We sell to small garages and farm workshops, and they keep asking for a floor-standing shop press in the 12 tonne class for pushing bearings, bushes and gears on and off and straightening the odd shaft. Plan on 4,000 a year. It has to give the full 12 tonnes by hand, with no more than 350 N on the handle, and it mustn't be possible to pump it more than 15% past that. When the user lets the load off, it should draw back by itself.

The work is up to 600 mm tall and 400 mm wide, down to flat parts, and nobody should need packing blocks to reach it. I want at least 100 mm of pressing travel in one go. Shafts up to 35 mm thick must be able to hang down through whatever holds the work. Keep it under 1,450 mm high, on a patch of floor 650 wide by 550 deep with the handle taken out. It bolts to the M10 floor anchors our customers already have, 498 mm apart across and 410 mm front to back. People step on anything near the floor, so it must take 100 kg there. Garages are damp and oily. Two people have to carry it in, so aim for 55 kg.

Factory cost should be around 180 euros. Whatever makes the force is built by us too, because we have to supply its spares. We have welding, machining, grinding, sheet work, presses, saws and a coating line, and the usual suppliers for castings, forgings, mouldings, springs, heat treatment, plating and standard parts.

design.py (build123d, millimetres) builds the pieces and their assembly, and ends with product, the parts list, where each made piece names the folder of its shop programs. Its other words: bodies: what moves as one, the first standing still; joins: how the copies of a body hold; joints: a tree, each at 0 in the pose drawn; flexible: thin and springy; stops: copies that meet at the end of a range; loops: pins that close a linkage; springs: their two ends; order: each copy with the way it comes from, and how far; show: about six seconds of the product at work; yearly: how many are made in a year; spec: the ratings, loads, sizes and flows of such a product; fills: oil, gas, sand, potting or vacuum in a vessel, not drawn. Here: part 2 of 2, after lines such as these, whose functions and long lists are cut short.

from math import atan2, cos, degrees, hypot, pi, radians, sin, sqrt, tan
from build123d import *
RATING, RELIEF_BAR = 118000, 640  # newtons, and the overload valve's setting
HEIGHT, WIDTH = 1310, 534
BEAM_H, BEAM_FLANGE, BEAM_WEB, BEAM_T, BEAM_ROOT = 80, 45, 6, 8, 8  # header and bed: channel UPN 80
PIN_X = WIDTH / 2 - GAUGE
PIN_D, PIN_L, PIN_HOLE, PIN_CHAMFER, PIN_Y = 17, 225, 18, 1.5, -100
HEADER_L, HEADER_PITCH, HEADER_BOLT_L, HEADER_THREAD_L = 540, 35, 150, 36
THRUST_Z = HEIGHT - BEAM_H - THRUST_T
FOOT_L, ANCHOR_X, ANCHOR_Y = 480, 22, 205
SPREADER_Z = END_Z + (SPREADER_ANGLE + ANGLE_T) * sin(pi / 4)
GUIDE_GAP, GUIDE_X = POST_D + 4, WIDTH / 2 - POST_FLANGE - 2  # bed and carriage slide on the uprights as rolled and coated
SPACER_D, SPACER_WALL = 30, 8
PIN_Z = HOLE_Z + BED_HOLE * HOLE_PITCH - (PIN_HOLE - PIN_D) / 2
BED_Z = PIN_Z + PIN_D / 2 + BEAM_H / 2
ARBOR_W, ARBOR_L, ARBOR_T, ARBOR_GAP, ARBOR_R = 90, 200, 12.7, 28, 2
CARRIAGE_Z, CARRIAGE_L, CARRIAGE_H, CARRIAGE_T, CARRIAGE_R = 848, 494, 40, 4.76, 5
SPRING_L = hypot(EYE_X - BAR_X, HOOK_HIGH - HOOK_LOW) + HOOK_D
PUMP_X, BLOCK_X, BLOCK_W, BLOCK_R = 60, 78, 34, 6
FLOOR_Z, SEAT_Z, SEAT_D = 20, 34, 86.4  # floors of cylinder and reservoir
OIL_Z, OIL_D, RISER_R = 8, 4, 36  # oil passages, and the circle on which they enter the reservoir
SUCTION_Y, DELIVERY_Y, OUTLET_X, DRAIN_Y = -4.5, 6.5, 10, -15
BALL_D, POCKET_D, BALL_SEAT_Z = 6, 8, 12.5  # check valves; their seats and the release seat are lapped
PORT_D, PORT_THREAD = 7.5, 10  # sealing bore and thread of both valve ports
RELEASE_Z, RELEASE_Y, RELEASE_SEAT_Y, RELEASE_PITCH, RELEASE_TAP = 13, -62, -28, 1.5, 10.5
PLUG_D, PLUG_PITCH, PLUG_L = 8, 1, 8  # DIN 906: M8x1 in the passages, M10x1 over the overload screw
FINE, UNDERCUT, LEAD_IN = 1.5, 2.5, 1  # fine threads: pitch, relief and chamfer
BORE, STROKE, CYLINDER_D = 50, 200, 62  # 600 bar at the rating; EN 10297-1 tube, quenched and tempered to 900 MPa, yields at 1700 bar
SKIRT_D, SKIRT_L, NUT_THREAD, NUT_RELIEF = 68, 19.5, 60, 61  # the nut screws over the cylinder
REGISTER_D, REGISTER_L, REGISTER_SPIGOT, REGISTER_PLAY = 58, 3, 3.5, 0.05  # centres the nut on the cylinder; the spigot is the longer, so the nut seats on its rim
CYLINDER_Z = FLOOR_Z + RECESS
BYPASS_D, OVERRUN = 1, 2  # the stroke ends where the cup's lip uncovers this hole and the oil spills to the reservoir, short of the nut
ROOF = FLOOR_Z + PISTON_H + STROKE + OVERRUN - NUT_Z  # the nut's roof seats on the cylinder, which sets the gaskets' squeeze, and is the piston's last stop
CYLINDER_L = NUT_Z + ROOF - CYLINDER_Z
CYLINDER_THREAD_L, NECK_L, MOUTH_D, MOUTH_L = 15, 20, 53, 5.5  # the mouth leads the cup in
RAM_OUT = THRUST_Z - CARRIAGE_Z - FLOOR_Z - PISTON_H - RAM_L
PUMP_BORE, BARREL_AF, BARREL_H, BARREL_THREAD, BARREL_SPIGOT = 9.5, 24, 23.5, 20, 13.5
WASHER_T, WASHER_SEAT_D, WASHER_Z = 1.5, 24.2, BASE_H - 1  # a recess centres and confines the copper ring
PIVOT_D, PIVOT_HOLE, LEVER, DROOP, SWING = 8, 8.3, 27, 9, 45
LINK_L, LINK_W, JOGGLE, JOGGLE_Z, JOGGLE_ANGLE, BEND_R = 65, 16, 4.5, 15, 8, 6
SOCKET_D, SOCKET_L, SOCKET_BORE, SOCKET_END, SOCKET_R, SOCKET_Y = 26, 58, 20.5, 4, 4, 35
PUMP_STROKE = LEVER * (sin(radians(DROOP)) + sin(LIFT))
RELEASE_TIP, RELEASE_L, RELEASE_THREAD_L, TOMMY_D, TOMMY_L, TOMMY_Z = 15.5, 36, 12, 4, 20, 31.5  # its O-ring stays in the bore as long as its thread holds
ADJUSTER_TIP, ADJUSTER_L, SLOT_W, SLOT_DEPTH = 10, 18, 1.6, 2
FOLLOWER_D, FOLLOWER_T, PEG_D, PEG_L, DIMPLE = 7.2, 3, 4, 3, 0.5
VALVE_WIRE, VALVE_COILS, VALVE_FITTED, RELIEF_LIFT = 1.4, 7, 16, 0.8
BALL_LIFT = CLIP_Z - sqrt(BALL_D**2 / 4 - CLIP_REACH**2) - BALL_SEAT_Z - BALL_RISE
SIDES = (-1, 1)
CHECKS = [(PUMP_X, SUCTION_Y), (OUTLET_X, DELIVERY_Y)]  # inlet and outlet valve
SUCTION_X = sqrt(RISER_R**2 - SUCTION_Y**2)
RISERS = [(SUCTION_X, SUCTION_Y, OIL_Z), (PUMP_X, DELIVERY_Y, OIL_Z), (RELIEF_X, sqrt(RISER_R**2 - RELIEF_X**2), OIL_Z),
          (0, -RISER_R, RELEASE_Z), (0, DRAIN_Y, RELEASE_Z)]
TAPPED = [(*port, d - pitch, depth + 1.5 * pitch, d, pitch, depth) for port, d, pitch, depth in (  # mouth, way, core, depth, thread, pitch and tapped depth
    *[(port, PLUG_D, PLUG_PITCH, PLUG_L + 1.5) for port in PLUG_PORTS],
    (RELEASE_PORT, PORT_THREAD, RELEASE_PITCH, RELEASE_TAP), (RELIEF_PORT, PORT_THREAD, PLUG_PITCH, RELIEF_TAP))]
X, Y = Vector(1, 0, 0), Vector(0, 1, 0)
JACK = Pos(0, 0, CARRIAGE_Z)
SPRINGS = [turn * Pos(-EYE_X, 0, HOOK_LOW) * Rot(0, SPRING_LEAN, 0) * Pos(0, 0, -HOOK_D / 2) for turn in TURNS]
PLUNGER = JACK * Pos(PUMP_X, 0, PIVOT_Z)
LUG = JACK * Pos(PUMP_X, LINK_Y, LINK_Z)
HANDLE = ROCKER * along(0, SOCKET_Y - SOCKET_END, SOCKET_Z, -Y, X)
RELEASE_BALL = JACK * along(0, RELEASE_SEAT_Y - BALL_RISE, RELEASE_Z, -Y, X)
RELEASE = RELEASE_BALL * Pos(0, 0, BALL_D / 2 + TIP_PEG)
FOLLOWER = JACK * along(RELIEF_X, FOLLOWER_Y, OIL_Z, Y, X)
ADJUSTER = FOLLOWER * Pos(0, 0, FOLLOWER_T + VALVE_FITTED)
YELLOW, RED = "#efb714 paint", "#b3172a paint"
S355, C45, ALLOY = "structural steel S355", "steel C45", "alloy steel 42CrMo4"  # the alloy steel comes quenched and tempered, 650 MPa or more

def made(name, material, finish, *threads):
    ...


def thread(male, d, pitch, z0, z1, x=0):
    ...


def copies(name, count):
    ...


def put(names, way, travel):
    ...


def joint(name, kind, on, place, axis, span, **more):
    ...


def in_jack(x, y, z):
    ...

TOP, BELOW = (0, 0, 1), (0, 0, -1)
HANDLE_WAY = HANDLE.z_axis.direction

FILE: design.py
BED_DOWN, BED_UP = SPREADER_Z + SPACER_D / 2 - BED_Z, CARRIAGE_Z - CARRIAGE_H - BED_Z - BEAM_H / 2 - ARBOR_T
PIN_OUT = PIN_L + PIN_Y + GUIDE_GAP / 2 + BEAM_FLANGE + 5
STROKES = [step for k in range(1, 5) for step in (
    {"move": {"pump": SWING}, "seconds": 0.45}, {"move": {"pump": 0, "press": k * STROKE / 4 - RAM_OUT}, "seconds": 0.55})]

product = {
    "name": "12 ton H-frame shop press",
    "yearly": 4000,
    "pieces": {
        **made("Upright", S355, YELLOW), **made("Foot", "mild steel S235", YELLOW), **made("Spreader", "mild steel S235", YELLOW),
        **made("End plate", "mild steel S235", YELLOW), **made("Header channel", S355, YELLOW), **made("Thrust plate", S355, YELLOW),
        **made("Header rib", S355, YELLOW), **made("Header cap", S355, YELLOW), **made("Locating ring", S355, YELLOW), **made("Spring bar", S355, YELLOW),
        **made("Header sleeve", "mild steel S235", YELLOW), **made("Bed channel", S355, YELLOW), **made("Bed doubler", S355, YELLOW), **made("Bed spacer", "mild steel S235", YELLOW),
        **made("Support pin", ALLOY, "zinc steel"), **made("Arbor plate", "wear steel 450 HB", "blackened steel"),
        **made("Carriage", "mild steel S235", YELLOW), **made("Nose", S355, YELLOW), **made("Spring eye", S355, YELLOW),
        **made("Return spring", "spring steel", "blackened steel"),
        **made("Jack base", "ductile iron", RED, thread(False, CYLINDER_D, FINE, CYLINDER_Z + UNDERCUT, SEAT_Z), thread(False, BARREL_THREAD, FINE, WASHER_Z - BARREL_SPIGOT, WASHER_Z, PUMP_X),
               *[{"male": False, "d": d, "pitch": pitch, "from": at, "to": list(Vector(at) + Vector(way) * depth)} for at, way, _, _, d, pitch, depth in TAPPED]),
        **made("Cylinder", ALLOY, "steel", thread(True, CYLINDER_D, FINE, 0, CYLINDER_THREAD_L), thread(True, NUT_THREAD, FINE, CYLINDER_L - NECK_L + UNDERCUT, CYLINDER_L - REGISTER_SPIGOT)),
        **made("Piston", "ductile iron", "steel"), **made("Ram", ALLOY, "chrome"),
        **made("Shell", "steel DC01", RED), **made("Base gasket", "rubber NBR", "black rubber"), **made("Top gasket", "rubber NBR", "black rubber"),
        **made("Top nut", ALLOY, RED, thread(False, NUT_THREAD, FINE, -SKIRT_L, ROOF - REGISTER_L - UNDERCUT)),
        **made("Pump barrel", C45, RED, thread(True, BARREL_THREAD, FINE, -BARREL_SPIGOT, -UNDERCUT)),
        **made("Plunger", ALLOY, RED), **made("Socket", S355, RED), **made("Socket cheek", S355, RED), **made("Link", S355, RED), **made("Handle", S355, RED),
        **made("Release screw", C45, RED, thread(True, PORT_THREAD, RELEASE_PITCH, RELEASE_TIP, RELEASE_TIP + RELEASE_THREAD_L)),
        **made("Overload screw", "free-cutting steel 11SMnPb30", "zinc steel", thread(True, PORT_THREAD, PLUG_PITCH, ADJUSTER_TIP, ADJUSTER_L)),
        **made("Follower", "free-cutting steel 11SMnPb30", "steel"), **made("Overload spring", "spring steel", "steel"),
        # Bolts are class 8.8: M12 to 50 Nm, M10 to 40 Nm, M8 to 20 Nm; the cylinder takes 150 Nm, the top nut 100 Nm, the pump barrel 120 Nm
        "Header bolt": {"bought": "hexagon bolt ISO 4014 M12 x 150, class 8.8, zinc-plated", "material": "bolt steel 23MnB4", "finish": "zinc steel", "grams": 145,
                        "threads": [thread(True, 12, 1.75, HEADER_THREAD_L - HEADER_BOLT_L, -HEADER_BOLT_L)]},
        "Bed bolt": {"bought": "ISO4017 M12x140"}, "Nut": {"bought": "ISO4032 M12"}, "Washer": {"bought": "ISO7089 M12"},
        "Foot bolt": {"bought": "ISO4017 M10x30"}, "Foot nut": {"bought": "ISO4032 M10"}, "Foot washer": {"bought": "ISO7089 M10"},
        "Jack screw": {"bought": "ISO4762 M8x20"}, "Jack nut": {"bought": "ISO4032 M8"},
        "Check ball": {"bought": "BALL 6"}, "Release ball": {"bought": "BALL 6"}, "Overload ball": {"bought": "BALL 2.5"},
        "Valve O-ring": {"bought": "ORING 5x1.5", "material": "rubber NBR"}, "Ram O-ring": {"bought": "ORING 34.5x3", "material": "rubber NBR"},
        "Plunger O-ring": {"bought": "ORING 6.7x1.8", "material": "rubber NBR"}, "Cylinder O-ring": {"bought": "ORING 51x2", "material": "rubber NBR"},  # both 90 Shore A
        "Piston seal": {"bought": "hydraulic piston seal 40 x 50 x 7, polyurethane u-cup, 700 bar with back-up ring", "material": "rubber PU", "finish": "blue", "grams": 5},
        "Piston back-up ring": {"bought": "split back-up ring 40 x 50 x 2", "material": "PTFE", "finish": "white plastic", "grams": 3, "flexible": True},
        "Plunger back-up ring": {"bought": "split back-up ring 6.7 x 9.5 x 1.2", "material": "PTFE", "finish": "white plastic", "grams": 0.1, "flexible": True},
        "Barrel washer": {"bought": "flat sealing ring DIN 7603 20 x 24 x 1.5, copper, for M20", "material": "copper, annealed", "finish": "copper", "grams": 1.8},
        "Passage plug": {"bought": "taper screw plug DIN906 M8x1, steel, hexagon socket 4", "material": "mild steel S235", "finish": RED, "grams": 2.5,
                         "threads": [thread(True, PLUG_D, PLUG_PITCH, 0, -PLUG_L) | {"taper": "1:16"}]},
        "Overload plug": {"bought": "taper screw plug DIN906 M10x1, steel, hexagon socket 5", "material": "mild steel S235", "finish": RED, "grams": 3.9,
                          "threads": [thread(True, PORT_THREAD, PLUG_PITCH, 0, -PLUG_L) | {"taper": "1:16"}]},  # fitted and painted over once the valve is set
        "Ball clip": {"bought": "bore circlip DIN 472 8 x 0.8, groove 8.4 x 0.9", "material": "spring steel", "finish": "blackened steel", "grams": 0.14, "flexible": True},
        "Strainer": {"bought": "push-in thimble strainer 5 x 9, brass gauze", "material": "brass", "finish": "brass", "grams": 0.3},
        "Filler plug": {"bought": "rubber filler plug for an 8 mm hole", "material": "rubber NBR", "finish": "black rubber", "grams": 1},
        "Release pin": {"bought": "roll pin 4 x 20", "material": "spring steel", "finish": RED, "grams": 1.2},  # 4.4 across when free, drawn as fitted
        "Pivot pin": {"bought": "clevis pin ISO2341 B 8 x 18, 2 mm cross hole", "material": "free-cutting steel", "finish": RED, "grams": 10},
        "Link pin": {"bought": "clevis pin ISO2341 B 8 x 20, 2 mm cross hole", "material": "free-cutting steel", "finish": RED, "grams": 11},
        "Split pin": {"bought": "opened split pin ISO1234 2 x 16, in 8 mm pin, zinc-plated steel", "material": "mild steel", "finish": "zinc steel", "grams": 0.4, "flexible": True},  # soft wire, bent open after fitting
    },
    "bodies": {
        "frame": ["Upright-1"],
        "press": ["Carriage-1", "Nose-1", *copies("Spring eye", 2), "Jack base-1", *copies("Jack screw", 2), *copies("Jack nut", 2), *copies("Passage plug", 2), *copies("Ball clip", 2), "Strainer-1",
                  "Overload spring-1", "Overload screw-1", "Valve O-ring-2", "Overload plug-1", "Cylinder O-ring-1", "Cylinder-1", "Base gasket-1", "Shell-1", "Filler plug-1", "Top gasket-1",
                  "Top nut-1", "Ram O-ring-1", "Barrel washer-1", "Pump barrel-1", "Link pin-1", "Split pin-1"],
        "bed": [*copies("Bed channel", 2), *copies("Bed doubler", 2), *copies("Bed spacer", 2), *copies("Bed bolt", 2), "Washer-5", "Washer-6", "Nut-5", "Nut-6", *copies("Arbor plate", 2)],
        "left pin": ["Support pin-1"], "right pin": ["Support pin-2"],
        "plunger": ["Plunger-1", "Plunger O-ring-1", "Plunger back-up ring-1"],
        "pump": ["Socket-1", *copies("Socket cheek", 2), *copies("Pivot pin", 2), "Split pin-2", "Split pin-3"], "handle": ["Handle-1"], "link": copies("Link", 2),
        "release": ["Release screw-1", "Release pin-1", "Valve O-ring-1"], "release ball": ["Release ball-1"],
        "inlet": ["Check ball-1"], "outlet": ["Check ball-2"], "overload": ["Overload ball-1", "Follower-1"],
    },
    "joins": [
        *[[a, b, "weld"] for a in ("Thrust plate-1", "Header rib-1", "Header cap-1") for b in copies("Header channel", 2)],  # all welds are MIG
        *[["Header channel-1", b, "weld"] for b in copies("Spring bar", 2)],
        *[[f"Upright-{k // 2 + 1}", b, "weld"] for k, b in enumerate(copies("Header sleeve", 4))],  # inside the channel
        *[["Thrust plate-1", b, "weld"] for b in ("Header rib-1", "Locating ring-1")],
        *[[a, b, "weld"] for a, b in zip(copies("Bed channel", 2), copies("Bed doubler", 2))],  # all round, dressed flush on top
        *[["Spreader-1", b, "weld"] for b in copies("End plate", 2)],
        *[["Carriage-1", b, "weld"] for b in ("Nose-1", *copies("Spring eye", 2))],
        *[["Socket-1", b, "weld"] for b in copies("Socket cheek", 2)],
        *[[a, b, "rests"] for a in copies("Arbor plate", 2) for b in (*copies("Bed channel", 2), *copies("Bed doubler", 2))],
        ["Piston-1", "Ram-1", "press"], ["Release pin-1", "Release screw-1", "press"], ["Strainer-1", "Jack base-1", "press"], ["Filler plug-1", "Shell-1", "snap"], ["Piston seal-1", "Piston-1", "snap"],
    ],
    "joints": [
        joint("press", "slide", "frame", JACK, BELOW, [-RAM_OUT, STROKE + OVERRUN - RAM_OUT], holds_by="load"),
        joint("plunger", "slide", "press", PLUNGER, TOP, [0, PUMP_STROKE]),
        joint("pump", "hinge", "plunger", PLUNGER, -X, [0, SWING], holds_by="hand"),
        joint("link", "hinge", "press", LUG, X, [-0.4, 4.4]),
        joint("handle", "slide", "pump", HANDLE, HANDLE_WAY, [0, SOCKET_L], loose=True),
        joint("release", "screw", "press", RELEASE, -Y, [0, 6 * 360], pitch=RELEASE_PITCH, comes_out=True),
        joint("release ball", "slide", "press", RELEASE_BALL, -Y, [0, RELEASE_PITCH], after={"release": 360}, holds_by="load"),  # it follows the screw beyond the first turn too
        *[joint(name, "slide", "press", JACK * Pos(x, y, BALL_SEAT_Z), TOP, [0, BALL_LIFT], holds_by="load") for name, (x, y) in zip(("inlet", "outlet"), CHECKS)],
        joint("overload", "slide", "press", FOLLOWER, Y, [0, RELIEF_LIFT], holds_by="load"),
        *[joint(name, "slide", "frame", Pos(s * PIN_X, 0, PIN_Z), -Y, [0, PIN_OUT], comes_out=True) for name, s in zip(("left pin", "right pin"), SIDES)],
        joint("bed", "slide", "frame", Pos(0, 0, BED_Z), TOP, [BED_DOWN, BED_UP], after={"left pin": PIN_OUT, "right pin": PIN_OUT}, holds_by=["Support pin-1", "Bed channel-1"]),
    ],
    "loops": [{"between": ["pump", "link"], "at": list((LUG * Pos(0, 0, LINK_L)).position), "axis": list(X)}],
    "stops": [
        {"joint": "press", "at": -RAM_OUT, "between": ["Jack base-1", "Piston-1"]}, {"joint": "press", "at": STROKE + OVERRUN - RAM_OUT, "between": ["Top nut-1", "Piston-1"]},
        {"joint": "pump", "at": 0, "between": ["Plunger-1", "Pump barrel-1"]}, {"joint": "pump", "at": SWING, "between": ["Socket cheek-1", "Plunger-1"]},
    ],
    "springs": [
        *[{"copy": copy, "from": ["press", list(place.position)], "to": ["frame", list((place * Pos(0, 0, SPRING_L)).position)]} for copy, place in zip(copies("Return spring", 2), SPRINGS)],
        {"copy": "Overload spring-1", "from": ["overload", list((FOLLOWER * Pos(0, 0, FOLLOWER_T)).position)], "to": ["press", list(ADJUSTER.position)]},
    ],
    "order": [
        {"group": "header", "steps": [
            {"put": ["Thrust plate-1"]}, put("Locating ring-1", BELOW, 20), put("Header rib-1", TOP, 20), put("Header channel-1", TOP, 90),
            put(copies("Spring bar", 2), -Y, 20), put("Header channel-2", -Y, 60), put("Header cap-1", TOP, 20)]},
        {"group": "left upright", "steps": [{"put": ["Upright-1"]}, put("Header sleeve-1, Header sleeve-2", -Y, 110)]},
        {"group": "right upright", "steps": [{"put": ["Upright-2"]}, put("Header sleeve-3, Header sleeve-4", -Y, 110)]},
        {"group": "spreader", "steps": [{"put": ["Spreader-1"]}, put("End plate-1", -X, 20), put("End plate-2", X, 20)]},
        {"group": "carriage", "steps": [{"put": ["Carriage-1"]}, put("Nose-1", BELOW, 50), put(copies("Spring eye", 2), TOP, 20)]},
        {"group": "rear beam", "steps": [{"put": ["Bed channel-1"]}, put("Bed doubler-1", -Y, 20)]},
        {"group": "front beam", "steps": [{"put": ["Bed channel-2"]}, put("Bed doubler-2", Y, 20)]},
        {"group": "bed", "steps": [
            {"put": ["@rear beam"]}, put(copies("Bed bolt", 2), Y, 150), put(copies("Bed spacer", 2), -Y, 140),
            put("@front beam", -Y, 50), put("Washer-5, Washer-6", -Y, 50), put("Nut-5, Nut-6", -Y, 50)]},
        {"group": "socket", "steps": [{"put": ["Socket-1"]}, put(copies("Socket cheek", 2), BELOW, 20)]},
        {"group": "pump", "steps": [
            {"put": ["Plunger-1"]}, put("Plunger back-up ring-1", BELOW, 10), put("Plunger O-ring-1", BELOW, 10), put("@socket", TOP, 30),
            put("Link-1", Y, 30), put("Link-2", Y, 30), put(copies("Pivot pin", 2), X, 30), put("Split pin-2, Split pin-3", -HANDLE_WAY, 12)]},
        {"group": "ram", "steps": [
            {"put": ["Piston-1"]}, put("Piston back-up ring-1", BELOW, 20), put("Piston seal-1", BELOW, 20), put("Ram-1", TOP, 30)]},
        {"group": "nut", "steps": [{"put": ["Top nut-1"]}, put("Ram O-ring-1", TOP, 20)]},
        {"group": "release", "steps": [{"put": ["Release screw-1"]}, put("Release pin-1", TOP, 25), put("Valve O-ring-1", Y, 10)]},
        {"group": "adjuster", "steps": [{"put": ["Overload screw-1"]}, put("Valve O-ring-2", -Y, 10)]},
        {"group": "jack", "steps": [
            {"put": ["Jack base-1"]}, put(copies("Passage plug", 2), X, 15), put(copies("Check ball", 2), TOP, 30), put(copies("Ball clip", 2), TOP, 25), put("Strainer-1", TOP, 15),
            put("Release ball-1", -Y, 40), put("@release", -Y, 35),
            put("Overload ball-1", Y, 55), put("Follower-1", Y, 55), put("Overload spring-1", Y, 50), put("@adjuster", Y, 40), put("Overload plug-1", Y, 15),
            put("Cylinder O-ring-1", TOP, 25), put("Cylinder-1", TOP, 25), put("@ram", TOP, 185), put("Base gasket-1", TOP, 355), put("Shell-1", TOP, 355),
            put("Top gasket-1", TOP, 150), put("@nut", TOP, 170), put("Barrel washer-1", TOP, 20), put("Pump barrel-1", TOP, 25), put("@pump", TOP, 60),
            put("Link pin-1", X, 30), put("Split pin-1", TOP, 15), put("Filler plug-1", Y, 15)]},
        {"put": ["@spreader"]}, put("@left upright", -X, 60), put("@right upright", X, 60), put("Foot-1", -X, 50), put("Foot-2", X, 50),
        put("Foot washer-1, Foot washer-2", -X, 10), put("Foot washer-3, Foot washer-4", X, 10), put("Foot bolt-1, Foot bolt-2", -X, 40), put("Foot bolt-3, Foot bolt-4", X, 40),
        put("Foot nut-1, Foot nut-2", X, 50), put("Foot nut-3, Foot nut-4", -X, 50),
        # The carriage lies on a block on the bed, and the springs are hooked on with the ram home; all go to their working places here
        put(copies("Support pin", 2), -Y, PIN_OUT), put("@bed", TOP, 880), put("@carriage", TOP, 585), put("@jack", TOP, 475), put(copies("Jack screw", 2), TOP, 25), put(copies("Jack nut", 2), BELOW, 50),
        put("@header", TOP, 110), put(copies("Header bolt", 4), -Y, 160), put(copies("Washer", 4), Y, 50), put(copies("Nut", 4), Y, 50),
        put(copies("Return spring", 2), -Y, 100), put(copies("Arbor plate", 2), TOP, 30), put("Handle-1", HANDLE_WAY, SOCKET_L),
    ],
    "show": [
        {"move": {"release": 360}, "seconds": 0.5}, {"move": {"press": -RAM_OUT}, "seconds": 1.2}, {"move": {"release": 0}, "seconds": 0.5}, *STROKES,
    ],
    "fills": [{"in": "Shell-1", "of": "mineral oil", "litres": 0.48}],
    "spec": {
        "size": [560, None, HEIGHT], "grams": 53000,
        "mates": [["Foot-1", f"holes {2 * ANCHOR_Y}"], ["Foot-2", f"holes {2 * ANCHOR_Y}"]],
        "work": [{"drive": "press", "by": "fluid", "out": "press", "travel": STROKE, "newtons": RATING, "rated": RELIEF_BAR / 10 * pi / 4 * BORE**2},
                 {"drive": "pump", "by": "arm", "out": "plunger", "travel": round(PUMP_STROKE, 1), "newtons": RATING * (PUMP_BORE / BORE) ** 2}],
        "loads": [*[{"on": plate, "newtons": RATING / 2, "way": BELOW} for plate in copies("Arbor plate", 2)],
                  {"on": "Thrust plate-1", "newtons": RATING, "way": TOP, "at": [0, 0, THRUST_Z]},
                  {"in": "Cylinder-1", "bar": RELIEF_BAR}, {"joint": "pump", "newtons": 290}],
        "flows": [
            {"of": "mineral oil", "bar": 600, "in": in_jack(PUMP_X, 2, FLOOR_Z + 2), "out": in_jack(0, 0, FLOOR_Z + 10), "open": {"outlet": BALL_LIFT}, "shut": {"outlet": 0}, "bore": 2},
            {"of": "mineral oil", "bar": 1, "in": in_jack(SUCTION_X + 10, SUCTION_Y, OIL_Z), "out": in_jack(PUMP_X, 2, FLOOR_Z + 2), "open": {"inlet": BALL_LIFT}, "shut": {"inlet": 0}, "bore": 2},
            {"of": "mineral oil", "bar": 600, "in": in_jack(0, 0, FLOOR_Z + 10), "out": in_jack(0, -RISER_R, SEAT_Z + 10),
             "open": {"release": 360, "release ball": RELEASE_PITCH}, "shut": {"release": 0}, "bore": 2},
            {"of": "mineral oil", "bar": RELIEF_BAR, "in": in_jack(PUMP_X, 2, FLOOR_Z + 2), "out": in_jack(*RISERS[2][:2], SEAT_Z + 10),
             "open": {"overload": RELIEF_LIFT}, "shut": {"overload": 0}, "bore": 1}],
    },
}
